Subject: Eight-rotor camera drone for our dealers

Hello,

We sell flying camera kits through specialist dealers, mostly to estate agents, surveyors and small film crews. They ask for a compact octocopter that carries an action camera and still gets home if one motor stops. We expect to sell 300 a year.

The camera is 69 mm wide, 51 mm high and 26 mm deep in its case and weighs 110 g. It takes 5 V at 0.5 A through its rear port and has its own radio link for picture and shutter. Allow another 0.1 kg for a filter or light. The pilot must be able to tilt it in flight from 15 degrees above the horizon to straight down. The horizon should stay level in a filming turn, and the picture must be free of rotor shake.

We need 0.17 h of hover, a little over ten minutes, with a fifth of the charge left. Our dealers' chargers serve 14.8 V packs, and we have budgeted 310 W in hover. Ready to fly, it should weigh less than 2.5 kg, measure no more than 1 m over the turning propellers and stand no higher than 200 mm, so that it travels assembled in an estate car.

It flies outdoors in dry weather and full sun, from grass and gravel. It must take a touchdown at 1.2 m/s without bending, and the camera must not meet flat ground, whichever way it was left pointing. It works with the usual 2.4 GHz transmitters and holds position by satellite.

Dealers do the repairs. A broken arm or motor has to be changed with hand tools and without soldering.

Our own shop machines, cuts, folds, welds, prints and assembles. Castings, mouldings, forgings, extrusions, composites, springs, heat treatment, coatings and circuit boards come from regular suppliers.

Regards,
Product manager

---

## What 2.2 kg asks of eight rotors

The mass estimate is 2.1 kg, or 2.2 kg with the extra 0.1 kg: 21.6 N, so 2.7 N a rotor in hover. If one motor stops, the opposite one is cut too. Two rotors of that hand and four of the other remain, and the four may give only half thrust if the drag torques are to cancel. With 8.5 N a rotor that leaves 2 × 8.5 + 4 × 4.25 = 34 N, enough to fly home: hovering takes 5.4 N and 0.086 N m from each of the two, within the motors' rating.

The structure is sized for 10 N up at each motor and for a 100 mm drop, which is 1.4 m/s.

## Layout inside 1 m and 200 mm

| Choice | Taken | Alternative | Why it loses |
|---|---|---|---|
| Propeller | 203 mm, four blades, 650 mm motor circle, 853 mm over the tips | 254 mm with the same 46 mm tip gap | Circle 784 mm, span 1,038 mm |
| Battery | On the hub, under a dome | Between hub and camera | Legs about 25 mm longer, with more leverage on their brackets |
| Speed controllers | Between the hub plates | On the arms | Supply and signal leads in every arm |
| Tilt servo | High on the yoke, with a link | Outboard on the tilt axis | Hangs 44 mm below the roll axis instead of 9, and its 17 mm case widens the mount |
| Arms | Aluminium tube | Carbon tube | Saves about 75 g in all, which the mass limit doesn't need |

One arm points forward. The camera hangs under the hub's centre with the battery above it, so neither needs a counterweight.

## Lift and hover time

At 10,500 rpm a 203 mm propeller with an assumed thrust coefficient of 0.133 gives 1.225 × 175² × 0.203⁴ × 0.133 = 8.5 N. Thrust goes with speed squared, so hover needs about 5,900 rpm.

- **Torque:** about 0.135 N m at full throttle and 0.04 N m in hover. The 2212 motor, 920 rpm/V, is rated at 0.1 N m and peaks at 0.15. It drives directly; full throttle is for bursts.
- **Current:** 14.5 A a motor at full throttle, on 30 A controllers. Eight make 116 A. The pack gives 140 A for five seconds and 70 A after that, and the flight board holds it to 120 A, then 70 A.
- **Energy:** ideal hover power is 2.7^1.5 / √(2 × 1.225 × 0.0324) = 15.7 W a rotor, 126 W in all. The 310 W budget therefore needs 41% overall efficiency. Then 14.8 V × 5 Ah × 0.8 / 310 W = 0.19 h.

Each rotor runs in two 4 × 9 × 4 bearings, 14 mm apart between centres. Thrust passes from the bell through its press fit into the shaft, then through the clip, shim, lower bearing, spacer and the upper bearing's outer ring to the lip of the motor base.

## Arms that come off at the hub

The arm is a 13 × 0.8 mm tube. At the outer clamp 10 N makes 2.6 N m. The section there, less its two locating holes, has a modulus of about 61 mm³, so 43 MPa, or some 130 MPa at a hole's edge, against a yield of 276. The motor rises about 1.5 mm.

Two split clamps, 18 mm apart, hold each arm between the hub plates; the outer one takes 10 × 277 / 18 = 154 N. Pegs in the clamps enter the tube and keep the motor upright. The plates are phenolic laminate because bare solder joints lie between them, where carbon would conduct.

## A camera that hangs and turns

The whole mount, with camera and extra load, weighs about 0.32 kg.

- **Roll:** a 0.2 N m servo, rated at 0.1, turns the yoke directly. Even with all that mass on the tilt axis, 20 degrees needs 0.32 × 9.81 × 0.044 × sin 20° = 0.047 N m. The extra load, in front of a lens that sits 11.5 mm to one side, adds 0.011, and another 0.012 when the camera looks straight down. Two flanged 3 mm bearings carry the pivot.
- **Tilt:** the camera's mass centre lies about 8 mm from the axis. With the extra 0.1 kg in front of the lens, some 35 mm out, the torque is 9.81 × (0.11 × 0.008 + 0.1 × 0.035) = 0.043 N m. A second such servo acts one to one through 10 mm cranks. The crank stays at least 33 degrees from the link's line at both ends of travel, which leaves a 5.5 mm lever and 36 N in the link at stall. The yoke is 3 mm thick to resist the twist.

Four silicone isolators separate the mount from the hub. They carry it in tension, and if they tore in flight, 0.32 kg would fall on whoever is below. A loop of 1.5 mm polyester cord therefore ties the mount plate to the lower plate. It breaks at 400 N, where the mount weighs 3.1 N, and has 4 mm of slack, so that it passes no shake. A front lip, a rear stop and a strap hold the camera.

## Landing on four springs

Each leg is a 2 mm plate in a bent steel bracket. The estimate for a 100 mm drop with sliding feet is 140 N a foot and 8 mm of travel. That puts 460 MPa in the leg, which yields at 500, and 900 to 1,100 MPa in the bracket, which hardened to 43 HRC yields at about 1,200. Rods join the feet in pairs, 216 mm apart. Four nylon shoes, 16 mm across, snap on the rods beside the legs. Without them the craft would stand on its leg ends on hard ground, with the rods 4 mm up. On the shoes the leg ends clear the ground by about 1 mm, though a hard landing can still press them down. Nylon slides, as the estimate assumes; rubber would grip.

## Materials and processes at 300 a year

Pods, propellers and clamps run to thousands, so they earn moulds. Most of the rest is cut or turned without special tooling.

| Pieces | Material | Process | What it asks of the shape |
|---|---|---|---|
| Clamps, pods, propellers | PA6-GF30 | Injection moulding | Draft, cored lumps |
| Arms | 6061-T6 tube | Sawn, drilled | Holes in one jig |
| Hub plates, battery tray, tilt link | Phenolic laminate | Routed | Rounded inside corners |
| Legs, mount plate, yoke, hangers | 7075-T6 | Laser-cut | Flat outlines |
| Leg brackets | C45, 2 mm | Laser-cut, bent, hardened | 3 mm inside bend |
| Camera cage | 5052-H32, 1.2 mm | Laser-cut, bent | Reliefs beside the rear stop |
| Skids | 6061-T6 rod | Bent | One radius |
| Bell, nut, spacer, tilt housing | 6061-T6 | Turned | Round about one axis |
| Motor base, tilt pivot | 7075-T6 | Turned | Same |
| Motor shaft | Stainless 420 | Turned, hardened, ground | 4 mm throughout, one clip groove |
| Dome | ASA | Vacuum-formed | 4-degree skirt |
| Servo cradles, dome catches, receiver seat, skid shoes | PA12 | Powder printing | None |

Motors' windings and magnet rings, bearings, servos, controllers, battery, receivers and compass are bought. Moulding, vacuum forming, hardening, coatings and circuit boards go to suppliers; our shop does the rest.

## Leads, sky and compass

Three phase leads run inside each arm, leave through its underside before the pod, and enter the pod from below. A keyed plug joins them to the controller under a window in the top plate. Both receivers lie under the plastic dome, which passes radio. The compass sits on a rear leg, away from the motor currents. The battery's plug stands outside the dome at the tail, so it goes in last and cuts everything when pulled.

## Building and repairing it

The safety cord is laid over the lower plate, with its ends hanging through. Power board and controllers are soldered into one harness on the bench and fitted above it. Leg brackets, clamps, arms and top plate follow on a flat jig, then legs, camera mount, battery, dome and propellers. The cord is knotted under the mount plate as soon as the mount hangs.

To change an arm, the dealer unplugs the battery, lifts the dome, pulls the motor plug and takes out four bolts. On the four diagonal arms two of these also hold a leg bracket and one lies under the battery. At the tail the power module covers two of the nuts and is unbolted first; the heads of its screws, under the top plate, also bar the inner clamp's way out, so there the other clamp bolts are slackened and the plate is raised 2 mm. Arm, pod and motor are one spare unit: the pod is bonded in, and the motor's plug, 12 mm wide, doesn't pass the arm's 11.4 mm bore.

## Check against the brief

- **Mass under 2.5 kg:** met by estimate, 2.1 kg, or 2.2 with the extra load.
- **Span 1 m, height 200 mm:** met, 853 and 175 mm.
- **Hover 0.17 h at 310 W:** to be tested; 0.19 h if the efficiency holds.
- **One motor out:** thrust is enough; control is to be tested.
- **Camera and 0.1 kg:** met on servo torque.
- **Camera supply:** met; the mount's 5 V converter gives 3 A, for 0.5 A to the camera and 0.7 A to each stalled servo.
- **14.8 V chargers:** met, four cells in series.
- **Tilt:** met with the camera alone, 20 degrees up to 90 down. With the extra load the upper end is to be tested: by estimate 0.065 N m could flex the mount enough there to push the link over its dead centre, and the load already makes 0.043.
- **Level horizon:** met to 20 degrees of bank only. There the struts are 2 mm from the hub; steeper turns would show. We therefore deliver the flight board set to hold the bank to 20 degrees while filming, which makes fast turns wider. The buyer hasn't yet said whether that suits film crews.
- **Rotor shake:** to be tested; first the isolators must be chosen soft enough for the rotors' 98 Hz in hover.
- **Touchdown at 1.2 m/s:** to be tested. Legs and brackets have little in reserve beyond the 100 mm drop, which counts on four feet landing together and sliding. A landing on one foot must be worked out before release, and both strengthened if it bends them.
- **Camera off the ground:** met on flat ground for the camera without add-ons, 21 mm clear with roll level and 15 at full roll. A hard landing uses about 8 of these, and the isolators' stretch takes some more. With a filter or light it isn't shown until we know how far that stands out.
- **Dry weather, sun:** the ASA dome stands sunlight; the heat under it and the ageing of the nylon pods are to be tested. The motors are open to air and are not for rain.
- **Grass and gravel:** open; long grass or stones can reach the camera, so we need their height from the buyer.
- **Transmitter and satellite hold:** receivers fitted; reception and compass error to be tested. A radio receiver knows only its own protocol, so the dealers must name theirs.
- **Repairs:** met without soldering if arm and motor are changed as one unit; a motor alone can't be, and the buyer's view of that is still to come.

One more weak spot: the front pod stands about 10 degrees above the level lens, so a wide picture shows it, and with the lens 15 degrees up it stands near the middle. The arms must be turned half a bay against the camera, which puts the nearest pods 22 degrees aside. Their blades still sweep to about 2 degrees from the middle, so the camera may have to move forward as well; how wide a view has to be free is a question for the buyer.

design.py (build123d, millimetres) builds the pieces and their assembly, and ends with product, the parts list, where each made piece names the folder of its shop programs. Its other words: bodies: what moves as one, the first standing still; joins: how the copies of a body hold; joints: a tree, each at 0 in the pose drawn; loops: pins that close a linkage; cables: drawn only; order: each copy with the way it comes from, and how far; show: about six seconds of the product at work; yearly: how many are made in a year; spec: the ratings, loads, sizes and flows of such a product; drives: what moves each axis; tools: tool points with their payload; balances: it walks, flies, swims or balances; tolerances: datums, sizes and fits that matter, by piece. Part 1 of 3:

FILE: design.py
"""Camera octocopter: eight direct-drive rotors round a plate hub, two skids, and a roll-and-tilt camera mount."""
import math

from build123d import *


# ---- Layout. The nose is arm 7, along -y; the skids stand on z = 0.
ROTORS, MOTOR_CIRCLE, ARM_Z = 8, 650, 127.5
STEP = 360 / ROTORS
BAY = STEP / 2  # a bay lies midway between two arms
MOTOR_R = MOTOR_CIRCLE / 2
BLADE_ANGLES = (-13, 33)
M2_CLEAR, M3_CLEAR = 2.2, 3.2
TAPPER_CLEAR, TAPPER_PILOT = 2.4, 1.8  # for the 2.2 thread-forming screws

ARM_D, ARM_WALL, ARM_ROOT, ARM_LENGTH = 13, 0.8, 43.5, 265
WIRE_HOLE_D, WIRE_HOLE_R = 7, MOTOR_R - 46
ARM_PIN_R, ARM_PIN, ARM_PIN_HOLE = MOTOR_R - 27, (2, 12), 2.1  # flush in the underside
DRAIN_D, DRAIN_RADII = 2.1, (173, 268)
PEG_HOLE, PEG_D, PEG_L = 3, 2.9, 1  # a peg in each clamp's saddle sets the arm's reach and holds its motor upright

PLATE_T, HUB_FLATS, HUB_CORNER = 2, 140, 73.5
CLAMP_W, CLAMP_L, CLAMP_H, CLAMP_GAP, CLAMP_BOLTS = 25, 8, 8, 0.1, 19
CLAMP_RADII = (48, 66)
LOWER_TOP, UPPER_BOTTOM = ARM_Z - CLAMP_H, ARM_Z + CLAMP_H
LOWER_BOTTOM, UPPER_TOP = LOWER_TOP - PLATE_T, UPPER_BOTTOM + PLATE_T
SERVO_HOLE_Y, SERVO_HOLE_D = -36.5, 10
HATCH, HEAD_CLEAR = (48, 66), 6.5  # the flight board comes out through the top plate
HATCH_SIDES, HATCH_ENDS = (84, 24), (17, 90)  # ways for the leads, and for a finger to the boards' plugs
PLUG_WINDOW, PLUG_WINDOW_R = (14, 14), 59  # over each motor plug

# ---- Dome
DOME_R, DOME_RISE, DOME_BELT, DOME_RIM, DOME_WALL, DOME_DRAFT = 79, 39, 136.5, 125.5, 1.2, 4  # the wall where the sheet is drawn thinnest
NOTCH_W, NOTCH_TOP = 16, DOME_BELT
PORT_X, PORT_TOP = (-16, 31), 156  # at the tail, the battery's leads and socket come out through the dome
CATCH_W, CATCH_BARB, CATCH_FINGER, CATCH_SLOPE, CATCH_TIP = 12, 0.7, 1, 40, (76, 127.5)

# ---- Pod and motor; heights are from the arm's axis
POD_D, POD_TOP, POD_BOTTOM, POD_BAND, POD_FLOOR, POD_BORE = 32, 12.5, -13.2, -9.2, -9.5, 28.3
SPIGOT_D, SPIGOT_L = ARM_D - 2 * ARM_WALL - 0.3, 21
POD_SHOULDER = MOTOR_R - ARM_ROOT - ARM_LENGTH
SCREW_SEAT, VENT_W, VENT_R, POD_RELIEF = -11.5, 5.5, 10, 7.8
MOTOR_HOLES = [(r * math.cos(math.radians(a)), r * math.sin(math.radians(a)))
               for r, a in ((8, 45), (9.5, 135), (8, 225), (9.5, 315))]  # the standard 16 x 19 mm M3 motor face
BASE_D, BASE_T, TUBE_D, TUBE_SHOULDER_D, LIP_D, LIP_T = 25, 4, 11, 12.6, 7.6, 0.8
SHAFT_D, BEARING_D, BEARING_W, BEARING_TOP = 4, 9, 4, 8.5  # 684 bearings
SPACER_D, SPACER_BORE, SPACER_L = BEARING_D - 0.1, 7.3, BEARING_TOP - POD_FLOOR - 2 * BEARING_W
STATOR_D, STATOR_Z, STATOR_H, COIL_END, SLOTS, POLES = 22, -3.2, 12, 1.8, 12, 14  # size 2212
RING_D, RING_BORE, MAGNET_T = 27.4, 25.8, 1.6
BELL_UNDER, RING_TOP, BELL_RIM, BELL_CROWN, PROP_SEAT, BELL_HUB_D, BELL_NOSE_D = 11.2, 12.7, 13.4, 14.2, 15.5, 9, 5.6
BELL_VENTS, BELL_VENT_D, BELL_VENT_R = 6, 5.5, 8.8
SHAFT_TOP, SHAFT_BOTTOM, SHIM_T, CLIP_T = 13.8, -11.6, 0.3, 0.6  # the shaft is pressed home on the floor of its bore
SHAFT_PRESS, RING_GLUE, TUBE_GLUE, STUD_PLAY, SHAFT_GROOVE_D = 0.03, 0.04, 0.05, 0.12, 3.2
PROP_SEAT_D, BELL_HUB_Z, NOSE_BORE = 10, 9.8, 4.1  # only the thick hub grips the shaft
STUD_D, STUD_FLATS, STUD_SHOULDER, STUD_RELIEF, STUD_TOP, PROP_THREAD = 6, 5.2, 21.3, (3.9, 1.3), 28.8, 5

# ---- Propeller, 203 x 76, and its nut
BLADES, PROP_HUB_D, PROP_HUB = 4, 13, (-3.5, 4)
BLADE_DROP, BLADE_EDGE = 1.3, 0.8
BLADE_ROWS = [(5, 7.5, 24, 4.2), (12, 9, 30, 3.3), (22, 13, 28, 2.6), (35, 17, 19, 2.1), (48, 18.8, 14, 1.8),
              (61, 20, 11.2, 1.6), (74, 20.8, 9.3, 1.45), (87, 21, 7.9, 1.3), (101, 21, 6.8, 1.2)]  # radius, chord, angle, thickness
PROP_Z = PROP_SEAT - PROP_HUB[0]
LOCK_WASHER = (9, 5.3, 0.6)  # outside, bore and thickness
WASHER_Z = PROP_Z + PROP_HUB[1]
NUT_Z = WASHER_Z + LOCK_WASHER[2]
NUT_D, NUT_H, NUT_LAND, NUT_WAIST, NUT_TIP_R = 8.6, 11.5, 2.5, (3.5, 6.8), 2.2
NUT_TIP = (NUT_TIP_R * math.sqrt(3) / 2, NUT_H - NUT_TIP_R / 2)  # the round point spans 60 degrees a side
NUT_TAPPED, NUT_DRILLED, TOMMY_D, TOMMY_Z = 6.4, 7.6, 2, 9.4
TOMMY_SPOT_D, TOMMY_SPOT_Y = 2.5, 1.6  # the spot face that the cross hole's drill starts on

# ---- Landing gear. A leg is drawn along its bay from the hub's centre, and down its own slope from the lower plate
LEG_T, LEG_LEAN, LEG_OFFSET = 2, 12.5, -5.5
LEG_OUTLINE = [(64, -2, 2), (97, -4, 14), (139, -68, 22), (134.5, -119, 8), (116.5, -119, 8), (120, -67, 16), (90, -20, 12), (64, -20, 2)]
LEG_SLOTS, LEG_SLOT_W = [((107, -33), (123, -57)), ((129.5, -83), (127, -101))], 6
LEG_EYE, LEG_EYE_D, LEG_SCREWS = (125, -112), 9.5, [(69, -12), (79, -12)]
BRACKET_T, BRACKET_BEND_R, BRACKET_SPAN, BRACKET_DEPTH = 2, 3, (64, 84), 17  # spring-tempered: with the legs it takes a 100 mm drop
SKID_D, SKID_HALF, SKID_BEND_R, SKID_BEND, SKID_TIP = 6, 71, 24, 27, 13
SHOE_D, SHOE_L, SHOE_Y = 16, 6, 55  # the shoes keep the leg ends off hard ground

ISOLATOR_D, ISOLATOR_H, ISOLATOR_AT = 8, 8, (14, 33)
CORD_D, CORD_AT, CORD_SLACK = 1.5, (8, 20), 4  # holds the mount if the isolators tear; it fits under the power board
MOUNT_TOP = LOWER_BOTTOM - ISOLATOR_H
MOUNT_BOTTOM = MOUNT_TOP - PLATE_T
MOUNT_SPINE = [(5, -16, 3), (5, 1, 3), (10, 4, 2), (10, 18, 6), (19, 27, 4), (19, 38, 4)]
MOUNT_OUTLINE = [(7, -31, 2), (9, -38, 2), (19, -38, 3), (19, -29, 4), (10, -16, 2), *MOUNT_SPINE, *[(-x, y, r) for x, y, r in MOUNT_SPINE[::-1]],
                 (-24.5, -16, 3), (-24.5, -29, 3), (-19, -38, 3), (-9, -38, 2), (-7, -31, 2)]
ROLL_Z, ROLL_RANGE = 101, 20  # all that the hangers, so close under the hub, allow; the bank is held to it while filming
TILT_Z, TILT_RANGE = 57, (-20, 90)
YOKE_T, YOKE_BACK = 3, -3
YOKE_FRONT = YOKE_BACK - YOKE_T
HANGER_T = 2
HANGER_BACK = YOKE_BACK + HANGER_T
STRUT_IN, STRUT_OUT, STRUT_W, STRUT_TOP, STRUT_FOOT = 44.5, 61.5, 4.3, 89, 64.3
TAB_X, TAB_W, TAB_PLAY, TAB_SCREWS, TAB_END = 52.5, 6.5, 0.2, 5, TILT_Z - 5.5
ARCH_TOP, ARCH_UNDER, SHOULDER = ROLL_Z + 3.5, ROLL_Z - 3.5, (99, 94)  # the shoulder's heights at the inner and the outer strut
YOKE_HALF = [(0, ARCH_TOP, 0), (29, ARCH_TOP, 20), (STRUT_IN, SHOULDER[0], 12), (STRUT_OUT, SHOULDER[1], 3), (STRUT_OUT, 88, 2),
             (48, 90, 4), (39, 94.5, 12), (26, ARCH_UNDER, 20), (0, ARCH_UNDER, 0)]
HANGER_OUTLINE = [(STRUT_IN, SHOULDER[0], 2), (STRUT_OUT, SHOULDER[1], 3), (STRUT_OUT, STRUT_FOOT, 1), (TAB_X + TAB_W / 2, STRUT_FOOT, 0.5), (TAB_X + TAB_W / 2, TAB_END, 2),
                  (TAB_X - TAB_W / 2, TAB_END, 2), (TAB_X - TAB_W / 2, STRUT_FOOT, 0.5), (STRUT_IN, STRUT_FOOT, 1)]
HANGER_SCREWS = [(49.5, 93.8), (57.5, 91.7)]
PIVOT_D, PIVOT_COLLAR_D, PIVOT_BEARING = 3, 4.2, (7, 3, 8.1, 0.8)  # F683: outside, width, flange and its thickness
PIVOT_SEAT = PIVOT_BEARING[0] - 0.01  # N7
HORN_SCREWS, ROLL_FLANGE, ROLL_GROOVE_D = 12, (17, 6, 2), 2.3
BLOCK_Y, BLOCK_L, BLOCK_W, BLOCK_BELOW, BLOCK_SCREWS = 2, 12, 17, 5, 12
ROLL_CLIP_Y = BLOCK_Y + BLOCK_L + PIVOT_BEARING[3]
ROLL_END_Y = ROLL_CLIP_Y + 1.7
HOUSING_D, HOUSING_END, HOUSING_ROUND = 13, 65, 2
HOUSING_X = STRUT_IN + PIVOT_BEARING[3]
HOUSING_SEAT, HOUSING_RELIEF = 2.4, (5.6, 3)
CAGE_W, CAGE_H, CAGE_DEPTH, CAGE_T, CAGE_BEND_R, CAGE_GAP = 78, 64, 30, 1.2, 6, 0.2
CAGE_WINDOW, CAGE_WINDOW_X, SIDE_WINDOW, SIDE_WINDOW_Z = (19, 25), 19.5, (10, 25), 17
LIP_W, LIP_H, LIP_R, LIP_PLAY = 56, 4, 1.2, 0.2  # the floor's front edge, turned up before the camera
STOP_W, STOP_RELIEF = 8, 1.2  # behind the camera
DISC_D, DISC_T, DISC_SCREWS = 25, 3, 11
NUT_PLATE, SUNK_HEAD_D, SUNK_BY = (17, 2), 4.5, 0.2
CRANK, CRANK_ANGLE = 10, -3
LINK_T, LINK_W, LINK_EYE_D, BUSH_D, BUSH_COLLAR = 1.5, 5, 6, 3, (4.5, 0.3)
BUSH_BORE, BUSH_PLAY, BUSH_L = 2.05, 0.04, BUSH_COLLAR[1] + LINK_T + 0.2
LINK_X = CAGE_W / 2 + DISC_T
SERVO_CASE, SERVO_NOSE, SERVO_LUG, SERVO_HOLES = (23.5, 8, 17), 6, (-4.5, 1.5), (-20.25, 8.75)  # 8 mm micro servo
HORN_GAP, HORN_T, HORN_WEB, SPLINE_FLATS = 3, 2.5, 0.8, 8
ROLL_SERVO_Y = YOKE_FRONT - HORN_GAP - HORN_T
TILT_SERVO = (LINK_X - HORN_GAP - HORN_T, -29, 92.3)
LINK_L = math.hypot(TILT_SERVO[1], TILT_SERVO[2] - TILT_Z)
POST_W, ROLL_POST_L, TILT_POST_L, CRADLE_SCREW_DEPTH = 5.8, 12, 7, 9.5
TILT_CRADLE_SCREWS = [(21.5, 100.5), (28.5, 100.5)]
TILT_FOOT_H, TILT_FOOT_OVER = 9, 2.8  # the tilt cradle's foot: its height, and its top above the screws
CAMERA, CAMERA_FRONT, CAMERA_PAD_T, LENS_AT, LENS_D = (69, 26, 51), -17, 2, (11.5, 29), 36
DISPLAY, DISPLAY_AT, BUTTON_D, BUTTON_AT = (15, 18), (-21, 35), 14, (-22, 11)
GLASS_D, GLASS_Z, SHUTTER = 20, 9.5, (9, 1.2)
CAGE_FLOOR = TILT_Z - CAGE_H / 2 + CAGE_T
CAMERA_Z = CAGE_FLOOR + CAMERA_PAD_T
STRAP_W, STRAP_T, STRAP_LAP, CAMERA_STRAP_Y = 10, 1, 56, 4
CAMERA_PORT = (-20, CAMERA_FRONT + CAMERA[1] + 3, 28)

# ---- Electrics
BOARD_T, STACK_HOLES, GROMMET_HOLE = 1.6, 30.5, 4  # the standard 30.5 mm M3 stack
POWER_BOARD_FLATS, POWER_BOARD_T, FLIGHT_BOARD, BOARD_CORNER_R = 64, 2, 42, 3
STACK_FOOT, STACK_SPACER, GROMMET_LIP = 2, 3, 1.2
POWER_BOARD_Z = LOWER_TOP + STACK_FOOT
POWER_BOARD_TOP = POWER_BOARD_Z + POWER_BOARD_T
GROMMET_Z = POWER_BOARD_TOP + STACK_SPACER
FLIGHT_BOARD_Z = GROMMET_Z + GROMMET_LIP
ESC_PAD_R, ESC_PAD_PITCH, ESC_PAD_HOLE = 29.5, 5, 1.6
BATTERY_PAD_Y, BATTERY_PAD_PITCH, BATTERY_PAD_HOLE = 25, 8, 4
ESC, ESC_R = (25, 12, 5.5), 60.5
MOTOR_PLUG, MOTOR_PLUG_NOSE, MOTOR_SOCKET_R, PHASE_PITCH = (8, 12, 5.3), (4, 10, 3.6), 62, 3.3  # MR30
BATTERY, BATTERY_EDGE, TRAY_L, TRAY_NOTCH_Y, PAD_T, BATTERY_PAD_T = (72, 86, 22), 2, 84, 33, 2, 1.5  # four 21700 cells lie along x
BATTERY_STRAP_Y, BATTERY_SLOT_X, STRAP_SLOT = 26, 29.5, (STRAP_W + 4, 3.5)
DECK_Z = UPPER_TOP + PAD_T
BATTERY_Z = UPPER_TOP + PLATE_T + BATTERY_PAD_T
MODULE, MODULE_Y, MODULE_SPACER, MODULE_BOLTS, SHUNT = (28, 27, 2), 50, 6, (21, 57), (14, 12, 9)
MODULE_Z = UPPER_TOP + MODULE_SPACER
PLUG, PLUG_PITCH, PLUG_NOSE, PLUG_GRIP = (16, 21, 10), 10, (7, 18, 7.5), 0.04  # EC5
PLUG_Y = MODULE_Y + MODULE[0]
GPS, GPS_AT, GPS_SEAT, SEAT_PEGS = (22, 22, 8), (-49.5, 0), (13, 12, 12), [(-49.5, 3.5), (-49.5, -3.5)]  # the patch lies nearly level with the pack's top
RECEIVER, RECEIVER_AT = (12, 24, 6), (0, -58)
COMPASS, COMPASS_AT = (13, 13, 4), (128.5, -69.5)  # behind the knee of the left rear leg, away from the motor currents
UNIT_PAD = (11, 11)
POWER_SOCKET_R = 28.3
POWER_SOCKETS = {"link": (-2, 0), "camera": (0, 180), "roll servo": (-3.5, 270), "tilt servo": (3.5, 270)}  # place along an edge, and the way it faces
FLIGHT_SOCKETS = {"motors right": (-4.5, 0), "supply": (6.5, 0), "power module": (-8, 90), "compass": (8, 90), "motors left": (-4.5, 180),
                  "satellite": (6.6, 180), "radio": (-5, 270), "service": (5.5, 270)}


def sin(a):
    return math.sin(math.radians(a))


def cos(a):
    return math.cos(math.radians(a))


def tan(a):
    return math.tan(math.radians(a))


def turned(x, y, angle):
    return x * cos(angle) - y * sin(angle), x * sin(angle) + y * cos(angle)


def rounded_outline(corners):
    """A face through corners (x, y, radius)."""
    with BuildSketch(mode=Mode.PRIVATE) as sketch:
        with BuildLine():
            Polyline(*[c[:2] for c in corners], close=True)
        make_face()
        for x, y, radius in corners:
            if radius:
                fillet(sketch.vertices().sort_by_distance((x, y, 0))[0], radius)
    face = sketch.sketch.face()
    return face if face.normal_at().Z > 0 else -face


def both_halves(half):
    """The corners of an outline that is symmetric about x = 0, from those of its right half."""
    return half[1:-1] + [(-x, y, r) for x, y, r in half[-2:0:-1]]


def round_body(profile):
    """A solid of revolution about z through (radius, z) points."""
    with BuildPart(mode=Mode.PRIVATE) as part:
        with BuildSketch(Plane.XZ):
            with BuildLine():
                Polyline(*profile, close=True)
            make_face()
        revolve(axis=Axis.Z)
    return part.part


UP = (Align.CENTER, Align.CENTER, Align.MIN)
DOWN = (Align.CENTER, Align.CENTER, Align.MAX)
CLAMP_HOLES = [turned(r, side * CLAMP_BOLTS / 2, k * STEP) for k in range(ROTORS) for r in CLAMP_RADII for side in (-1, 1)]
QUARTERS = [(1, 1), (-1, 1), (-1, -1), (1, -1)]
STACK_POINTS = [(sx * STACK_HOLES / 2, sy * STACK_HOLES / 2) for sx, sy in QUARTERS]
ISOLATOR_POINTS = [(sx * ISOLATOR_AT[0], sy * ISOLATOR_AT[1]) for sx, sy in QUARTERS]
CORD_HOLES = [(side * CORD_AT[0], CORD_AT[1]) for side in (1, -1)]
MODULE_POINTS = [(side * MODULE_BOLTS[0] / 2, MODULE_BOLTS[1]) for side in (1, -1)]


# ======== Hub
def hub_outline():
    with BuildSketch(mode=Mode.PRIVATE) as sketch:
        RegularPolygon(HUB_FLATS / 2, ROTORS, major_radius=False, rotation=BAY)
        RegularPolygon(HUB_CORNER, ROTORS, major_radius=False, mode=Mode.INTERSECT)
        fillet(sketch.vertices(), 5)
    return sketch.sketch


def make_lower_plate():
    with BuildPart() as part:
        with BuildSketch():
            add(hub_outline())
            with Locations(*CLAMP_HOLES, *STACK_POINTS, *ISOLATOR_POINTS, *CORD_HOLES):
                Circle(M3_CLEAR / 2, mode=Mode.SUBTRACT)
            Circle(11, mode=Mode.SUBTRACT)  # cooling air for the boards
            with PolarLocations(26, 2):
                RectangleRounded(14, 16, 4, mode=Mode.SUBTRACT)
            with Locations((0, SERVO_HOLE_Y), (0, -SERVO_HOLE_Y)):
                Circle(SERVO_HOLE_D / 2, mode=Mode.SUBTRACT)
        extrude(amount=PLATE_T)
    return part.part


def make_top_plate():
    with BuildPart() as part:
        with BuildSketch():
            add(hub_outline())
            RectangleRounded(*HATCH, 6, mode=Mode.SUBTRACT)
            RectangleRounded(*HATCH_SIDES, 5, mode=Mode.SUBTRACT)
            RectangleRounded(*HATCH_ENDS, 4, mode=Mode.SUBTRACT)
            with Locations(*CLAMP_HOLES, *MODULE_POINTS, *SEAT_PEGS):
                Circle(M3_CLEAR / 2, mode=Mode.SUBTRACT)
            with GridLocations(2 * BATTERY_SLOT_X, 2 * BATTERY_STRAP_Y, 2, 2):
                SlotOverall(*STRAP_SLOT, rotation=90, mode=Mode.SUBTRACT)
            with PolarLocations(PLUG_WINDOW_R, ROTORS, start_angle=BAY):
                RectangleRounded(*PLUG_WINDOW, 5, mode=Mode.SUBTRACT)
        extrude(amount=PLATE_T)
    return part.part


def make_arm_clamp():
    """One half of a split clamp; the tube lies along x at z = 0."""
    with BuildPart() as part:
        with BuildSketch(Plane.XY.offset(CLAMP_GAP)):
            RectangleRounded(CLAMP_L, CLAMP_W, 2.5)
        extrude(amount=CLAMP_H - CLAMP_GAP, taper=1)
        Cylinder(ARM_D / 2, 2 * CLAMP_L, rotation=(0, 90, 0), mode=Mode.SUBTRACT)
        with Locations((0, 0, ARM_D / 2 - PEG_L)):
            Cone(PEG_D / 2 - 0.06, PEG_D / 2, PEG_L + 0.1, align=UP)
        with Locations((0, CLAMP_BOLTS / 2), (0, -CLAMP_BOLTS / 2)):
            Hole(M3_CLEAR / 2)
    return part.part


def dome_body(inset, bottom):
    """Half an ellipsoid that runs out into a drafted skirt."""
    a, b = DOME_R - inset, DOME_RISE - inset
    start = math.degrees(math.atan(b / a * tan(DOME_DRAFT)))
    r, z = a * cos(start), DOME_BELT + b * sin(start)
    with BuildPart(mode=Mode.PRIVATE) as part:
        with BuildSketch(Plane.XZ):
            with BuildLine():
                crown = Edge.make_ellipse(a, b, Plane((0, DOME_BELT, 0)), start, 88)
                add(crown)
                Polyline((r, z), (r + (z - bottom) * tan(DOME_DRAFT), bottom), (0, bottom), (0, (crown @ 1).Y), crown @ 1)
            make_face()
        revolve(axis=Axis.Z)
    return part.part


def make_dome():
    with BuildPart() as part:
        add(dome_body(0, DOME_RIM))
        add(dome_body(DOME_WALL, DOME_RIM - 1), mode=Mode.SUBTRACT)
        with Locations((0, 0, NOTCH_TOP)), PolarLocations(DOME_R, ROTORS):
            Box(12, NOTCH_W, 20, align=DOWN, mode=Mode.SUBTRACT)
        with Locations((sum(PORT_X) / 2, DOME_R, PORT_TOP)):
            Box(PORT_X[1] - PORT_X[0], DOME_R, 2 * DOME_RISE, align=DOWN, mode=Mode.SUBTRACT)
    return part.part


def make_dome_catch():
    """Glued into the dome: its post stands on the top plate, and its finger hooks under the plate's corner.
    The flared tip centres the dome as it goes on; the barb's back slopes, so a pull of 20 N lifts the dome off."""
    inner, barb, (tip_r, tip_z) = HUB_CORNER + 0.05, HUB_CORNER - CATCH_BARB, CATCH_TIP
    outer, root, crest = inner + CATCH_FINGER, UPPER_TOP + 8, UPPER_BOTTOM - CATCH_BARB / tan(CATCH_SLOPE)
    ramp = (crest - 0.4 - tip_z) / (tip_r - barb)
    with BuildPart() as part:
        with BuildSketch(Plane.XZ):
            Polygon((68, UPPER_TOP), (71.5, UPPER_TOP), (71.5, root), (inner, root), (inner, crest + (inner - barb) / tan(CATCH_SLOPE)), (barb, crest), (barb, crest - 0.4),
                    (tip_r, tip_z), (tip_r + CATCH_FINGER, tip_z), (outer, tip_z + (tip_r - inner) * ramp), (outer, root), (DOME_R, root), (DOME_R, root + 12), (68, root + 12), align=None)
        extrude(amount=CATCH_W / 2, both=True)
        add(dome_body(DOME_WALL + 0.05, DOME_RIM), mode=Mode.INTERSECT)
    return part.part


# ======== Arms and motors
def make_arm():
    """Along x from its root."""
    with BuildPart() as part:
        with BuildSketch(Plane.YZ):
            Circle(ARM_D / 2)
            Circle(ARM_D / 2 - ARM_WALL, mode=Mode.SUBTRACT)
        extrude(amount=ARM_LENGTH)
        with Locations((WIRE_HOLE_R - ARM_ROOT, 0, 0)):
            Cylinder(WIRE_HOLE_D / 2, ARM_D, align=DOWN, mode=Mode.SUBTRACT)
        with Locations((ARM_PIN_R - ARM_ROOT, 0, 0)):
            Cylinder(ARM_PIN_HOLE / 2, ARM_D, align=DOWN, mode=Mode.SUBTRACT)
        with Locations(*[(r - ARM_ROOT, 0, 0) for r in DRAIN_RADII]):
            Cylinder(DRAIN_D / 2, ARM_D, align=DOWN, mode=Mode.SUBTRACT)
        with Locations(*[(r - ARM_ROOT, 0, 0) for r in CLAMP_RADII]):
            Hole(PEG_HOLE / 2)
    return part.part


def pod_room(top=POD_TOP + 1):
    """The motor's room in the pod, with the step that centres the motor base."""
    r, seat = POD_BORE / 2, BASE_D / 2 + 0.1
    return round_body([(0, POD_FLOOR), (seat, POD_FLOOR), (seat + 0.05, POD_FLOOR + 1.2), (r - 0.6, POD_FLOOR + 1.5), (r, POD_FLOOR + 2.5),
                       (r + (top - POD_FLOOR - 2.5) * tan(0.6), top), (0, top)])


def pod_pilot():
    """The drafted hole for the arm's pin."""
    return Pos(ARM_PIN_R - MOTOR_R, 0, -ARM_D / 2) * Solid.make_cone(ARM_PIN_HOLE / 2, ARM_PIN_HOLE / 2 + 0.12, ARM_D)


def make_pod():
    """A barrel-shaped cup for the motor; its spigot points to -x and is bonded and pinned in the arm."""
    r = POD_D / 2
    with BuildPart() as part:
        with BuildSketch(Plane.XZ):
            with BuildLine():
                Polyline((r - 0.8, POD_BAND), (r - 1.1, POD_BAND - 0.3), (r - 1.3, POD_BAND - 1.2))
                RadiusArc((r - 1.3, POD_BAND - 1.2), (r - 3, POD_BOTTOM), 5)
                Polyline((r - 3, POD_BOTTOM), (0, POD_BOTTOM), (0, POD_TOP), (r - 0.8, POD_TOP))
                RadiusArc((r - 0.8, POD_TOP), (r, 0), 140)
                RadiusArc((r, 0), (r - 0.8, POD_BAND), 70)
            make_face()
        revolve(axis=Axis.Z)
        with BuildSketch(Plane.YZ.offset(-POD_SHOULDER)):
            Circle(ARM_D / 2)
        extrude(amount=4)
        with BuildSketch(Plane.YZ.offset(-POD_SHOULDER)):
            Circle(SPIGOT_D / 2)
        extrude(amount=-SPIGOT_L)
        chamfer(part.edges().group_by(Axis.X)[0], 0.6)
        add(pod_room(), mode=Mode.SUBTRACT)
        for way in (1, -1):  # the spigot is cored out from both sides, down to a web
            with BuildSketch(Plane.XY.offset(way * 1.1)):
                with Locations((-POD_SHOULDER - 3.7, 0), (-POD_SHOULDER - 16.5, 0)):
                    RectangleRounded(5.8, 5.4, 1)
            extrude(amount=way * 5, taper=-2, mode=Mode.SUBTRACT)
        add(pod_pilot(), mode=Mode.SUBTRACT)
        with BuildSketch(Plane.XY.offset(POD_FLOOR)):
            Circle(POD_RELIEF / 2)
            with PolarLocations(VENT_R - 0.6, 4):
                Circle(VENT_W / 2 - 0.2)
            with Locations(*MOTOR_HOLES):
                Circle(M3_CLEAR / 2)
        extrude(amount=SCREW_SEAT - POD_FLOOR, mode=Mode.SUBTRACT)
        with Locations((-VENT_R + 0.6, 0, POD_FLOOR)):  # the leads come in under the arm
            Box(POD_D / 2, VENT_W - 0.3, 5, align=(Align.MAX, Align.CENTER, Align.MAX), mode=Mode.SUBTRACT)
        with BuildSketch(Plane.XY.offset(SCREW_SEAT)):
            Circle(POD_RELIEF / 2 + 0.1)
            with PolarLocations(VENT_R - 0.6, 4):
                Circle(VENT_W / 2 - 0.1)
            with Locations(*MOTOR_HOLES):
                Circle(3.05)
        extrude(amount=POD_BOTTOM - SCREW_SEAT, mode=Mode.SUBTRACT)
    return part.part


def make_motor_base():
    """A cross-shaped flange with the bearing tube. Both bearings go in from below, against the lip."""
    flange, top, seat = POD_FLOOR + BASE_T, BEARING_TOP + LIP_T, (TUBE_D - TUBE_GLUE) / 2
    with BuildPart() as part:
        add(round_body([(BEARING_D / 2 + 0.2, POD_FLOOR), (BASE_D / 2 - 0.3, POD_FLOOR), (BASE_D / 2, POD_FLOOR + 0.3), (BASE_D / 2, flange),
                        (TUBE_SHOULDER_D / 2, flange), (TUBE_SHOULDER_D / 2, STATOR_Z), (seat, STATOR_Z), (seat, top - 0.4),
                        (seat - 0.4, top), (LIP_D / 2, top), (LIP_D / 2, BEARING_TOP), (BEARING_D / 2, BEARING_TOP), (BEARING_D / 2, POD_FLOOR + 0.2)]))
        with BuildSketch(Plane.XY.offset(POD_FLOOR)):
            with PolarLocations(VENT_R + 3, 4):
                SlotCenterToCenter(6, VENT_W)
            with Locations(*MOTOR_HOLES):
                Circle(1.5)
        extrude(amount=BASE_T, mode=Mode.SUBTRACT)
    return part.part


def make_bearing_spacer():
    with BuildPart() as part:
        Cylinder(SPACER_D / 2, SPACER_L, align=UP)
        Hole(SPACER_BORE / 2)
    return part.part


def make_bell():
    """The rotor's vented crown, with the propeller adapter: a stud with two driving flats and an M5 end. Rotor and propeller are each balanced."""
    relief, thread = STUD_SHOULDER + STUD_RELIEF[1], PROP_THREAD / 2
    spigot, bore, stud = (RING_BORE - RING_GLUE) / 2, (SHAFT_D - SHAFT_PRESS) / 2, (STUD_D - STUD_PLAY) / 2
    with BuildPart() as part:
        add(round_body([(bore, BELL_HUB_Z + 0.3), (NOSE_BORE / 2, BELL_HUB_Z), (NOSE_BORE / 2, BEARING_TOP), (BELL_NOSE_D / 2, BEARING_TOP), (BELL_NOSE_D / 2, BELL_HUB_Z), (BELL_HUB_D / 2, BELL_HUB_Z),
                        (BELL_HUB_D / 2, BELL_UNDER), (spigot - 0.3, BELL_UNDER), (spigot, BELL_UNDER + 0.3), (spigot, RING_TOP), (RING_D / 2, RING_TOP),
                        (RING_D / 2, BELL_RIM - 0.3), (RING_D / 2 - 0.3, BELL_RIM), (PROP_SEAT_D / 2, BELL_CROWN), (PROP_SEAT_D / 2, PROP_SEAT),
                        (stud, PROP_SEAT), (stud, STUD_SHOULDER), (STUD_RELIEF[0] / 2, STUD_SHOULDER), (STUD_RELIEF[0] / 2, relief),
                        (thread, relief), (thread, STUD_TOP - 0.5), (thread - 0.5, STUD_TOP), (0, STUD_TOP), (0, SHAFT_TOP), (bore, SHAFT_TOP)]))
        with Locations((0, STUD_FLATS / 2 + 1, PROP_SEAT), (0, -STUD_FLATS / 2 - 1, PROP_SEAT)):
            Box(STUD_D, 2, STUD_SHOULDER - PROP_SEAT, align=UP, mode=Mode.SUBTRACT)
        with PolarLocations(BELL_VENT_R, BELL_VENTS):
            Hole(BELL_VENT_D / 2)
    return part.part


def make_motor_shaft():
    r, groove = SHAFT_D / 2, POD_FLOOR - SHIM_T
    with BuildPart() as part:
        add(round_body([(0, SHAFT_BOTTOM), (r - 0.3, SHAFT_BOTTOM), (r, SHAFT_BOTTOM + 0.3), (r, groove - 0.7), (SHAFT_GROOVE_D / 2, groove - 0.7),
                        (SHAFT_GROOVE_D / 2, groove), (r, groove), (r, SHAFT_TOP - 0.3), (r - 0.3, SHAFT_TOP), (0, SHAFT_TOP)]))
    return part.part


def make_stator():
    """Bought: a wound lamination stack with twelve teeth."""
    with BuildPart() as part:
        with BuildSketch():
            Circle(STATOR_D / 2)
            Circle(STATOR_D / 2 - 0.9, mode=Mode.SUBTRACT)
            with PolarLocations(STATOR_D / 2, SLOTS, start_angle=180 / SLOTS):
                Rectangle(3, 1.3, mode=Mode.SUBTRACT)
            with PolarLocations(8.3, SLOTS):
                Rectangle(4.4, 1.8)
            Circle(6.6)
            Circle(TUBE_D / 2, mode=Mode.SUBTRACT)
        extrude(amount=STATOR_H)
        for k in range(SLOTS):
            with BuildSketch(Plane.YZ.rotated((0, 0, k * 360 / SLOTS)).offset(6.8)):
                with Locations((0, STATOR_H / 2)):
                    RectangleRounded(3.4, STATOR_H + 2 * COIL_END, 1.5)
            extrude(amount=3)
    return part.part


def make_magnet_ring():
    """Bought: a steel flux ring with fourteen magnets."""
    with BuildPart() as part:
        Cylinder(RING_D / 2, RING_TOP - STATOR_Z + 0.5, align=UP)
        Hole(RING_BORE / 2)
        with Locations((0, 0, 0.5)), PolarLocations((RING_BORE - MAGNET_T) / 2 + 0.1, POLES):
            Box(MAGNET_T + 0.2, 4.2, STATOR_H, align=UP)
    return part.part


def blade_edges(chord, angle, hand):
    """The trailing and the leading edge of a blade's flat underside, as (y, z)."""
    y, z = hand * chord / 2 * cos(angle), chord / 2 * sin(angle)
    return (-y, -z - BLADE_DROP), (y, z - BLADE_DROP)


def blade(hand):
    """One square-tipped blade along x; hand is 1 if it turns anticlockwise, seen from above."""
    sections = []
    for radius, chord, angle, thickness in BLADE_ROWS:
        (y0, z0), (y1, z1) = blade_edges(chord, angle, hand)
        with BuildSketch(Plane.YZ.offset(radius), mode=Mode.PRIVATE) as section:
            with BuildLine():
                Polyline((y0, z0 + BLADE_EDGE), (y0, z0), (y1, z1), (y1, z1 + BLADE_EDGE))
                Bezier((y1, z1 + BLADE_EDGE), (y1 * 0.35, (z1 - z0) * 0.175 - BLADE_DROP + 2 * thickness - BLADE_EDGE), (y0, z0 + BLADE_EDGE))
            make_face()
        sections.append(section.sketch.face())
    return Solid.make_loft([s.outer_wire() for s in sections])


def stud_section():
    """The bore that fits the adapter's stud and its two flats."""
    with BuildSketch(mode=Mode.PRIVATE) as sketch:
        Circle(STUD_D / 2)
        Rectangle(STUD_D + 1, STUD_FLATS + STUD_PLAY, mode=Mode.INTERSECT)
    return sketch.sketch


def propeller(hand):
    r, one_blade = PROP_HUB_D / 2, blade(hand)
    with BuildPart() as part:
        add(round_body([(0, PROP_HUB[0]), (r - 0.06, PROP_HUB[0]), (r, -BLADE_DROP + BLADE_EDGE / 2), (r - 0.1, PROP_HUB[1]), (0, PROP_HUB[1])]))
        with PolarLocations(0, BLADES):
            add(one_blade)
        extrude(stud_section(), amount=PROP_HUB[1] + 1, both=True, mode=Mode.SUBTRACT)
    return part.part


def make_propeller_ccw():
    return propeller(1)


def make_propeller_cw():
    return propeller(-1)


def make_propeller_nut():
    """A pointed nut, tightened by a pin through its cross hole."""
    with BuildPart() as part:
        with BuildSketch(Plane.XZ):
            with BuildLine():
                ThreePointArc((NUT_D / 2, NUT_LAND), NUT_WAIST, NUT_TIP)
                RadiusArc(NUT_TIP, (0, NUT_H), -NUT_TIP_R)
                Polyline((0, NUT_H), (0, NUT_DRILLED), (2.1, NUT_DRILLED), (2.1, NUT_TAPPED), (PROP_THREAD / 2, NUT_TAPPED), (PROP_THREAD / 2, 0), (NUT_D / 2, 0), (NUT_D / 2, NUT_LAND))
            make_face()
        revolve(axis=Axis.Z)
        with Locations((0, 0, TOMMY_Z)):
            Cylinder(TOMMY_D / 2, NUT_D, rotation=(90, 0, 0), mode=Mode.SUBTRACT)
        with Locations((0, TOMMY_SPOT_Y, TOMMY_Z)):
            Cylinder(TOMMY_SPOT_D / 2, NUT_D, rotation=(-90, 0, 0), align=UP, mode=Mode.SUBTRACT)
    return part.part


# ======== Landing gear
def leg_plane(sx, sy):
    """The middle plane of the leg in that quarter."""
    def world(along, across, z):
        x, y = turned(along, across, BAY)
        return Vector(sx * x, sy * y, z)

    out, up = world(1, 0, 0), world(0, -sin(LEG_LEAN), cos(LEG_LEAN))
    return Plane(world(0, LEG_OFFSET, LOWER_BOTTOM), x_dir=out, z_dir=out.cross(up))


SKID_AT = leg_plane(1, 1).from_local_coords(LEG_EYE)
SKID_SKEW = math.degrees(math.acos(abs(leg_plane(1, 1).z_dir.Y)))


def make_leg():
    with BuildPart() as part:
        with BuildSketch():
            add(rounded_outline(LEG_OUTLINE))
            for a, b in LEG_SLOTS:
                SlotCenterPoint(((a[0] + b[0]) / 2, (a[1] + b[1]) / 2), b, LEG_SLOT_W, mode=Mode.SUBTRACT)
            with Locations(LEG_EYE):
                Circle(LEG_EYE_D / 2, mode=Mode.SUBTRACT)
            with Locations(*LEG_SCREWS):
                Circle(M3_CLEAR / 2, mode=Mode.SUBTRACT)
        extrude(amount=LEG_T / 2, both=True)
    return part.part


BRACKET_BEND = 90 + LEG_LEAN
BRACKET_CORNER = LEG_OFFSET + LEG_T / 2 / cos(LEG_LEAN)  # where the flange's outer face would meet the plate
BRACKET_SETBACK = (BRACKET_BEND_R + BRACKET_T) * tan(BRACKET_BEND / 2)
BRACKET_ROOT = BRACKET_CORNER + BRACKET_SETBACK
BRACKET_HOLES = [turned(r, -CLAMP_BOLTS / 2, BAY) for r in CLAMP_RADII]
BRACKET_BASE = [(BRACKET_SPAN[1], BRACKET_ROOT, 0), (BRACKET_SPAN[1], 6, 2), (66, 23.5, 4), (41, 13.5, 3.5), (44, 4.5, 3.5),
                (BRACKET_SPAN[0], 4.5, 2), (BRACKET_SPAN[0], BRACKET_ROOT, 0)]


def bracket_flange():
    """The outer face of a bracket's flange: x along the bay, y up the leg from the end of the bend, z toward the leg."""
    start = (0, BRACKET_CORNER + BRACKET_SETBACK * sin(LEG_LEAN), -BRACKET_SETBACK * cos(LEG_LEAN))
    return Plane(start, x_dir=(1, 0, 0), z_dir=(0, -cos(LEG_LEAN), -sin(LEG_LEAN)))


BRACKET_DROP = BRACKET_SETBACK + LEG_T / 2 * tan(LEG_LEAN)  # down the leg, to where the flange turns flat


def make_leg_bracket_a():
    """Bolted under the hub by two clamp bolts; x runs along the bay, and its top face is z = 0."""
    near, far = BRACKET_SPAN
    bottom = BRACKET_DROP - BRACKET_DEPTH
    with BuildPart() as part:
        with BuildSketch():
            add(rounded_outline(BRACKET_BASE))
            with Locations(*BRACKET_HOLES):
                Circle(M3_CLEAR / 2, mode=Mode.SUBTRACT)
        extrude(amount=-BRACKET_T)
        with BuildSketch(Plane.XZ.offset(-BRACKET_ROOT)):
            with Locations(((near + far) / 2, -BRACKET_T / 2)):
                Rectangle(far - near, BRACKET_T)
        revolve(axis=Axis((0, BRACKET_ROOT, -BRACKET_T - BRACKET_BEND_R), (1, 0, 0)), revolution_arc=BRACKET_BEND)
        with BuildSketch(bracket_flange()):
            add(rounded_outline([(near, 0, 0), (near, bottom, 3), (far, bottom, 3), (far, 0, 0)]))
            with Locations(*[(x, y + BRACKET_DROP) for x, y in LEG_SCREWS]):
                Circle(M3_CLEAR / 2, mode=Mode.SUBTRACT)
        extrude(amount=-BRACKET_T)
    return part.part


def make_leg_bracket_b():
    with BuildPart() as part:
        add(make_leg_bracket_a())
        mirror(about=Plane.XZ, mode=Mode.REPLACE)
    return part.part


SKID_END = (SKID_HALF + SKID_BEND_R * sin(SKID_BEND) + SKID_TIP * cos(SKID_BEND), SKID_BEND_R * (1 - cos(SKID_BEND)) + SKID_TIP * sin(SKID_BEND))


def make_skid():
    """A rod along y with both ends turned up."""
    with BuildPart() as part:
        with BuildLine(Plane.YZ) as path:
            middle = Line((-SKID_HALF, 0), (SKID_HALF, 0))
            for way in (1, -1):
                bend = JernArc((way * SKID_HALF, 0), (way, 0), SKID_BEND_R, way * SKID_BEND)
                Line(bend @ 1, (way * SKID_END[0], SKID_END[1]))
        wire = path.wire()
        with BuildSketch(Plane(wire @ 0, z_dir=wire % 0)):
            Circle(SKID_D / 2)
        sweep(path=wire)
    return part.part


def make_skid_shoe():
    """An open ring along z, snapped on the rod from below; its gap is on +x."""
    with BuildPart() as part:
        with BuildSketch():
            Circle(SHOE_D / 2)
            Circle(SKID_D / 2, mode=Mode.SUBTRACT)
            Rectangle(SHOE_D, SKID_D * 0.9, align=(Align.MIN, Align.CENTER), mode=Mode.SUBTRACT)
        extrude(amount=SHOE_L)
    return part.part


# ======== Camera mount
ROLL_CRADLE_SCREWS = [(x, ROLL_SERVO_Y + SERVO_LUG[0] - CRADLE_SCREW_DEPTH) for x in SERVO_HOLES]
BLOCK_OUTLINE = [(sx * BLOCK_W / 2, *((MOUNT_BOTTOM - ROLL_Z, 0.5) if sy > 0 else (-BLOCK_BELOW, 1.5))) for sx, sy in QUARTERS]
BLOCK_POINTS = [(side * BLOCK_SCREWS / 2, BLOCK_Y + BLOCK_L / 2) for side in (-1, 1)]
TAB_POINTS = [(sx * TAB_X, TILT_Z + sz * TAB_SCREWS / 2) for sx, sz in QUARTERS]
HANGER_POINTS = [(side * x, z) for side in (1, -1) for x, z in HANGER_SCREWS]
HORN_POINTS = [(side * HORN_SCREWS / 2, 0) for side in (-1, 1)]
DISC_POINTS = [(sx * DISC_SCREWS / 2, sy * DISC_SCREWS / 2) for sx, sy in QUARTERS]
CRANK_POINT = (-CRANK * cos(CRANK_ANGLE), CRANK * sin(CRANK_ANGLE))


def make_mount_plate():
    with BuildPart() as part:
        with BuildSketch():
            add(rounded_outline(MOUNT_OUTLINE))
            with Locations(*ISOLATOR_POINTS, *CORD_HOLES):
                Circle(M3_CLEAR / 2, mode=Mode.SUBTRACT)
            with Locations(*BLOCK_POINTS):
                Circle(M2_CLEAR / 2, mode=Mode.SUBTRACT)
            with Locations(*ROLL_CRADLE_SCREWS):
                Circle(TAPPER_CLEAR / 2, mode=Mode.SUBTRACT)
            with Locations((0, 26)):
                SlotOverall(16, 10, rotation=90, mode=Mode.SUBTRACT)
        extrude(amount=PLATE_T)
    return part.part


def make_yoke():
    """The arch that carries both hangers; y is the height in the product."""
    with BuildPart() as part:
        with BuildSketch():
            add(rounded_outline(both_halves(YOKE_HALF)))
            with Locations(*HANGER_POINTS, *[(x, ROLL_Z) for x, _ in HORN_POINTS]):
                Circle(M2_CLEAR / 2, mode=Mode.SUBTRACT)
            with Locations(*TILT_CRADLE_SCREWS):
                Circle(TAPPER_CLEAR / 2, mode=Mode.SUBTRACT)
        extrude(amount=YOKE_T)
    return part.part


def make_hanger():
    """Two struts side by side, tapped for the yoke's screws, with a tab for the tilt housing; turned over for the other side."""
    with BuildPart() as part:
        with BuildSketch():
            add(rounded_outline(HANGER_OUTLINE))
            with Locations(((STRUT_IN + STRUT_OUT) / 2, (STRUT_TOP + STRUT_FOOT + 3) / 2)):
                RectangleRounded(STRUT_OUT - STRUT_IN - 2 * STRUT_W, STRUT_TOP - STRUT_FOOT - 3, 1.5, mode=Mode.SUBTRACT)
            with Locations(*[p for p in TAB_POINTS if p[0] > 0]):
                Circle(M2_CLEAR / 2, mode=Mode.SUBTRACT)
            with Locations(*HANGER_SCREWS):
                Circle(1, mode=Mode.SUBTRACT)
        extrude(amount=HANGER_T)
    return part.part


def make_roll_block():
    """Carries the two roll bearings; its bore runs along y from y = 0."""
    with BuildPart() as part:
        with BuildSketch(Plane.XZ):
            add(rounded_outline(BLOCK_OUTLINE))
            Circle(PIVOT_SEAT / 2, mode=Mode.SUBTRACT)
        extrude(amount=-BLOCK_L)
        chamfer([e for e in part.edges().filter_by(GeomType.CIRCLE) if e.is_closed], 0.2)
        with Locations(*[(x, y - BLOCK_Y) for x, y in BLOCK_POINTS]):
            Hole(1)
    return part.part


def make_roll_pivot():
    """A flanged pin along z, screwed to the back of the yoke."""
    collar, groove, end = (y - YOKE_BACK for y in (BLOCK_Y - PIVOT_BEARING[3], ROLL_CLIP_Y, ROLL_END_Y))
    across, flats, thick = ROLL_FLANGE
    r = PIVOT_D / 2
    with BuildPart() as part:
        add(round_body([(0, 0), (across / 2, 0), (across / 2, thick), (PIVOT_COLLAR_D / 2, thick), (PIVOT_COLLAR_D / 2, collar), (r, collar), (r, groove),
                        (ROLL_GROOVE_D / 2, groove), (ROLL_GROOVE_D / 2, groove + 0.7), (r, groove + 0.7), (r, end - 0.3), (r - 0.3, end), (0, end)]))
        Box(across + 2, flats, end, align=UP, mode=Mode.INTERSECT)
        with Locations(*HORN_POINTS):
            Hole(M2_CLEAR / 2)
    return part.part


def make_tilt_housing():
    """The pale fitting at a hanger's foot, along z from its bearing end; its notch, on +y, takes the hanger's tab."""
    length, r, seat = HOUSING_END - HOUSING_X, HOUSING_D / 2, HOUSING_SEAT
    with BuildPart() as part:
        add(round_body([(PIVOT_SEAT / 2 + 0.2, 0), (r - 0.3, 0), (r, 0.3), (r, length), (0, length), (0, HOUSING_RELIEF[1]), (HOUSING_RELIEF[0] / 2, HOUSING_RELIEF[1]),
                        (HOUSING_RELIEF[0] / 2, seat), (PIVOT_SEAT / 2, seat), (PIVOT_SEAT / 2, 0.2)]))
        fillet(part.edges().group_by(Axis.Z)[-1], HOUSING_ROUND)
        with Locations((0, r - HANGER_BACK, TAB_X - HOUSING_X)):
            Box(2 * HOUSING_D, HOUSING_D, TAB_W + TAB_PLAY, mode=Mode.SUBTRACT)
        with Locations(*[(side * TAB_SCREWS / 2, 0, TAB_X - HOUSING_X) for side in (-1, 1)]):
            Cylinder(1, 2 * HOUSING_D, rotation=(90, 0, 0), mode=Mode.SUBTRACT)
    return part.part


def make_tilt_pivot():
    """A disc that joins the two cage halves, with the tilt pin along z and a tapped hole for the crank pin."""
    collar, r = STRUT_IN - CAGE_W / 2, PIVOT_D / 2
    end = collar + PIVOT_BEARING[1]
    with BuildPart() as part:
        add(round_body([(0, 0), (DISC_D / 2, 0), (DISC_D / 2, DISC_T - 0.3), (DISC_D / 2 - 0.3, DISC_T), (PIVOT_COLLAR_D / 2, DISC_T), (PIVOT_COLLAR_D / 2, collar),
                        (r, collar), (r, end - 0.3), (r - 0.3, end), (0, end)]))
        with Locations(CRANK_POINT):
            Hole(1)
        with Locations(*[(*p, DISC_T) for p in DISC_POINTS]):
            CounterSinkHole(M2_CLEAR / 2, SUNK_HEAD_D / 2 + SUNK_BY, counter_sink_angle=90)
    return part.part


def make_nut_plate():
    """Lies inside the cage, across its two halves, and takes the four screws of a tilt pivot."""
    with BuildPart() as part:
        with BuildSketch():
            RectangleRounded(NUT_PLATE[0], NUT_PLATE[0], 3)
            with Locations(*DISC_POINTS):
                Circle(1, mode=Mode.SUBTRACT)
        extrude(amount=NUT_PLATE[1])
    return part.part


def make_cage_half():
    """Half of the band round the camera, open upward; the tilt axis is x. Turned over, a window lets a finger to the shutter."""
    outer = CAGE_BEND_R + CAGE_T
    with BuildPart() as part:
        with BuildSketch(Plane.XZ):
            RectangleRounded(CAGE_W, CAGE_H, outer)
            RectangleRounded(CAGE_W - 2 * CAGE_T, CAGE_H - 2 * CAGE_T, CAGE_BEND_R, mode=Mode.SUBTRACT)
            with Locations((0, -CAGE_GAP)):
                Rectangle(CAGE_W + 2, CAGE_H, align=(Align.CENTER, Align.MIN), mode=Mode.SUBTRACT)
        extrude(amount=CAGE_DEPTH / 2, both=True)
        with BuildSketch():
            with Locations((CAGE_WINDOW_X, 0), (-CAGE_WINDOW_X, 0)):
                RectangleRounded(*CAGE_WINDOW, 3)
        extrude(amount=-CAGE_H, mode=Mode.SUBTRACT)
        with BuildSketch(Plane.YZ):
            with Locations((0, -SIDE_WINDOW_Z)):
                RectangleRounded(SIDE_WINDOW[1], SIDE_WINDOW[0], 3)
            with Locations(*DISC_POINTS[2:]):
                Circle(M2_CLEAR / 2)
        extrude(amount=CAGE_W, both=True, mode=Mode.SUBTRACT)
    return part.part

LIP_ROOTS = (CAMERA_FRONT - LIP_PLAY + LIP_R, CAMERA_FRONT + CAMERA[1] + LIP_PLAY - LIP_R)  # where the front lip and the rear stop leave the floor


def make_cage_base():
    """The lower half of the band. The camera sits between its front lip and its rear stop, and so can't slide out under the strap."""
    (front, rear), floor = LIP_ROOTS, CAGE_T - CAGE_H / 2
    with BuildPart() as part:
        add(make_cage_half())
        with BuildSketch(Plane.XY.offset(floor)):
            with Locations((0, CAGE_DEPTH / 2)):
                RectangleRounded(STOP_W + 2 * STOP_RELIEF, CAGE_DEPTH - 2 * (rear - STOP_RELIEF), STOP_RELIEF / 2 - 0.1)
        extrude(amount=-CAGE_T, mode=Mode.SUBTRACT)
        for width, root, way in ((LIP_W, front, -1), (STOP_W, rear, 1)):
            with BuildSketch(Plane.YZ):
                with Locations((root, floor + LIP_R)):
                    Circle(LIP_R + CAGE_T)
                    Circle(LIP_R, mode=Mode.SUBTRACT)
                    Rectangle(LIP_H, LIP_H, align=(Align.MIN if way > 0 else Align.MAX, Align.MAX), mode=Mode.INTERSECT)
                with Locations((root + way * (LIP_R + CAGE_T / 2), floor + (LIP_R + LIP_H) / 2)):
                    Rectangle(CAGE_T, LIP_H - LIP_R)
                with Locations((root - way * STOP_RELIEF / 2, floor - CAGE_T / 2)):
                    Rectangle(STOP_RELIEF, CAGE_T)
            extrude(amount=width / 2, both=True)
    return part.part


def make_tilt_link():
    with BuildPart() as part:
        with BuildSketch() as sketch:
            Rectangle(LINK_L, LINK_W, align=(Align.MIN, Align.CENTER))
            with Locations((0, 0), (LINK_L, 0)):
                Circle(LINK_EYE_D / 2)
            fillet([v for v in sketch.vertices() if abs(abs(v.Y) - LINK_W / 2) < 0.01], 3)
            with Locations((0, 0), (LINK_L, 0)):
                Circle(BUSH_D / 2, mode=Mode.SUBTRACT)
        extrude(amount=LINK_T)
    return part.part


def make_link_bush():
    r = (BUSH_D - BUSH_PLAY) / 2
    with BuildPart() as part:
        add(round_body([(1, 0), (BUSH_COLLAR[0] / 2, 0), (BUSH_COLLAR[0] / 2, BUSH_COLLAR[1]), (r, BUSH_COLLAR[1]), (r, BUSH_L), (1, BUSH_L)]))
        Hole(BUSH_BORE / 2)
    return part.part


def servo_posts(depth, rail):
    """Two posts behind a servo's lugs, joined by a rail along the case's +y side; in the servo's own frame."""
    length, width, _ = SERVO_CASE
    middle = SERVO_NOSE - length / 2
    with BuildPart(mode=Mode.PRIVATE) as part:
        with BuildSketch(Plane.XY.offset(SERVO_LUG[0])):
            with Locations((middle, 0.5 - width / 2)):
                Rectangle(length + 0.4 + 2 * POST_W, width / 2 - 0.5 + rail, align=(Align.CENTER, Align.MIN))
            with Locations((middle, 0)):
                Rectangle(length + 0.4, width + 0.4, mode=Mode.SUBTRACT)
        extrude(amount=-depth)
        with Locations(*[(x, 0, SERVO_LUG[0]) for x in SERVO_HOLES]):
            Cylinder(TAPPER_PILOT / 2, 7, align=DOWN, mode=Mode.SUBTRACT)
    return part.part


ROLL_SERVO_PLANE = Plane((0, ROLL_SERVO_Y, ROLL_Z), x_dir=(1, 0, 0), z_dir=(0, 1, 0))
TILT_SERVO_PLANE = Plane(TILT_SERVO, x_dir=(0, 1, 0), z_dir=(1, 0, 0))


def make_roll_cradle():
    """Hangs the roll servo under the mount plate; in the servo's frame, where -y is up."""
    top = MOUNT_BOTTOM - ROLL_Z
    with BuildPart() as part:
        add(servo_posts(ROLL_POST_L, top))
        mirror(about=Plane.XZ, mode=Mode.REPLACE)
        with Locations(*[(x, 0, SERVO_LUG[0] - CRADLE_SCREW_DEPTH) for x in SERVO_HOLES]):
            Cylinder(TAPPER_PILOT / 2, 4 * top, rotation=(90, 0, 0), mode=Mode.SUBTRACT)
    return part.part


def make_tilt_cradle():
    """Carries the tilt servo in front of the yoke; in the servo's frame, where +x points at the yoke."""
    face = YOKE_FRONT - TILT_SERVO[1]
    holes = [(z - TILT_SERVO[2], x - TILT_SERVO[0]) for x, z in TILT_CRADLE_SCREWS]
    with BuildPart() as part:
        add(servo_posts(TILT_POST_L, 7.5))
        with BuildSketch(Plane.YZ.offset(face)):
            with Locations((holes[0][0] + TILT_FOOT_OVER, SERVO_LUG[0])):
                Rectangle(TILT_FOOT_H, SERVO_LUG[0] - holes[0][1] + 3, align=(Align.MAX, Align.MAX))
        extrude(amount=SERVO_NOSE + 0.2 - face)
        with BuildSketch(Plane.YZ.offset(face)):
            with Locations(*holes):
                Circle(TAPPER_PILOT / 2)
        extrude(amount=-7.5, mode=Mode.SUBTRACT)
    return part.part


def make_camera_pad():
    with BuildPart() as part:
        with BuildSketch():
            RectangleRounded(2 * CAGE_WINDOW_X - CAGE_WINDOW[0] - 1, LIP_ROOTS[1] - LIP_ROOTS[0] - 2 * STOP_RELIEF, 2)
        extrude(amount=CAMERA_PAD_T)
    return part.part


def make_battery_pad():
    with BuildPart() as part:
        with BuildSketch():
            RectangleRounded(2 * BATTERY_SLOT_X - STRAP_SLOT[1] - 1, BATTERY[1] - BATTERY[2], 3)
        extrude(amount=BATTERY_PAD_T)
    return part.part


def make_battery_tray():
    """The lid of the service hatch. The heads of four clamp bolts locate it, and lie below its top face."""
    with BuildPart() as part:
        with BuildSketch():
            RectangleRounded(BATTERY[0], TRAY_L, 3)
            with GridLocations(BATTERY[0], 2 * BATTERY_STRAP_Y, 2, 2):  # notches for the straps
                RectangleRounded(BATTERY[0] - 2 * BATTERY_SLOT_X + STRAP_SLOT[1], STRAP_SLOT[0], 1.5, mode=Mode.SUBTRACT)
            with GridLocations(0, TRAY_L, 1, 2):  # and for the leads
                RectangleRounded(HATCH_ENDS[0], TRAY_L - 2 * TRAY_NOTCH_Y, 3, mode=Mode.SUBTRACT)
            with Locations(*CLAMP_HOLES):
                Circle(HEAD_CLEAR / 2, mode=Mode.SUBTRACT)
        extrude(amount=PLATE_T)
    return part.part


def make_receiver_seat():
    """A short tunnel that lifts the satellite receiver; two pegs locate it on the top plate."""
    length, width, height = GPS_SEAT
    with BuildPart() as part:
        with BuildSketch(Plane.XZ):
            with Locations((0, height / 2)):
                RectangleRounded(length, height, 1)
                RectangleRounded(length - 3, height - 3, 1.5, mode=Mode.SUBTRACT)
        extrude(amount=width / 2, both=True)
        with Locations(*[(x - GPS_AT[0], y) for x, y in SEAT_PEGS]):
            Cylinder(PEG_D / 2, PLATE_T, align=DOWN)
        chamfer(part.edges().group_by(Axis.Z)[0], 0.4)
    return part.part


def make_unit_pad():
    with BuildPart() as part:
        with BuildSketch():
            RectangleRounded(*UNIT_PAD, 2)
        extrude(amount=PAD_T)
    return part.part


# ======== Boards
BATTERY_PADS = [(side * BATTERY_PAD_PITCH / 2, BATTERY_PAD_Y) for side in (1, -1)]
ESC_PADS = [[turned(ESC_PAD_R, side * ESC_PAD_PITCH / 2, k * STEP + BAY) for side in (1, -1)] for k in range(ROTORS)]


def make_power_board():
    with BuildPart() as part:
        with BuildSketch():
            RegularPolygon(POWER_BOARD_FLATS / 2, ROTORS, major_radius=False, rotation=BAY)
            with Locations(*STACK_POINTS):
                Circle(M3_CLEAR / 2, mode=Mode.SUBTRACT)
            with Locations(*BATTERY_PADS):
                Circle(BATTERY_PAD_HOLE / 2, mode=Mode.SUBTRACT)
            with Locations(*[pad for pair in ESC_PADS for pad in pair]):
                Circle(ESC_PAD_HOLE / 2, mode=Mode.SUBTRACT)
        extrude(amount=POWER_BOARD_T)
    return part.part


def make_flight_board():
    with BuildPart() as part:
        with BuildSketch():
            RectangleRounded(FLIGHT_BOARD, FLIGHT_BOARD, BOARD_CORNER_R)
            with Locations(*STACK_POINTS):
                Circle(GROMMET_HOLE / 2, mode=Mode.SUBTRACT)
        extrude(amount=BOARD_T)
    return part.part
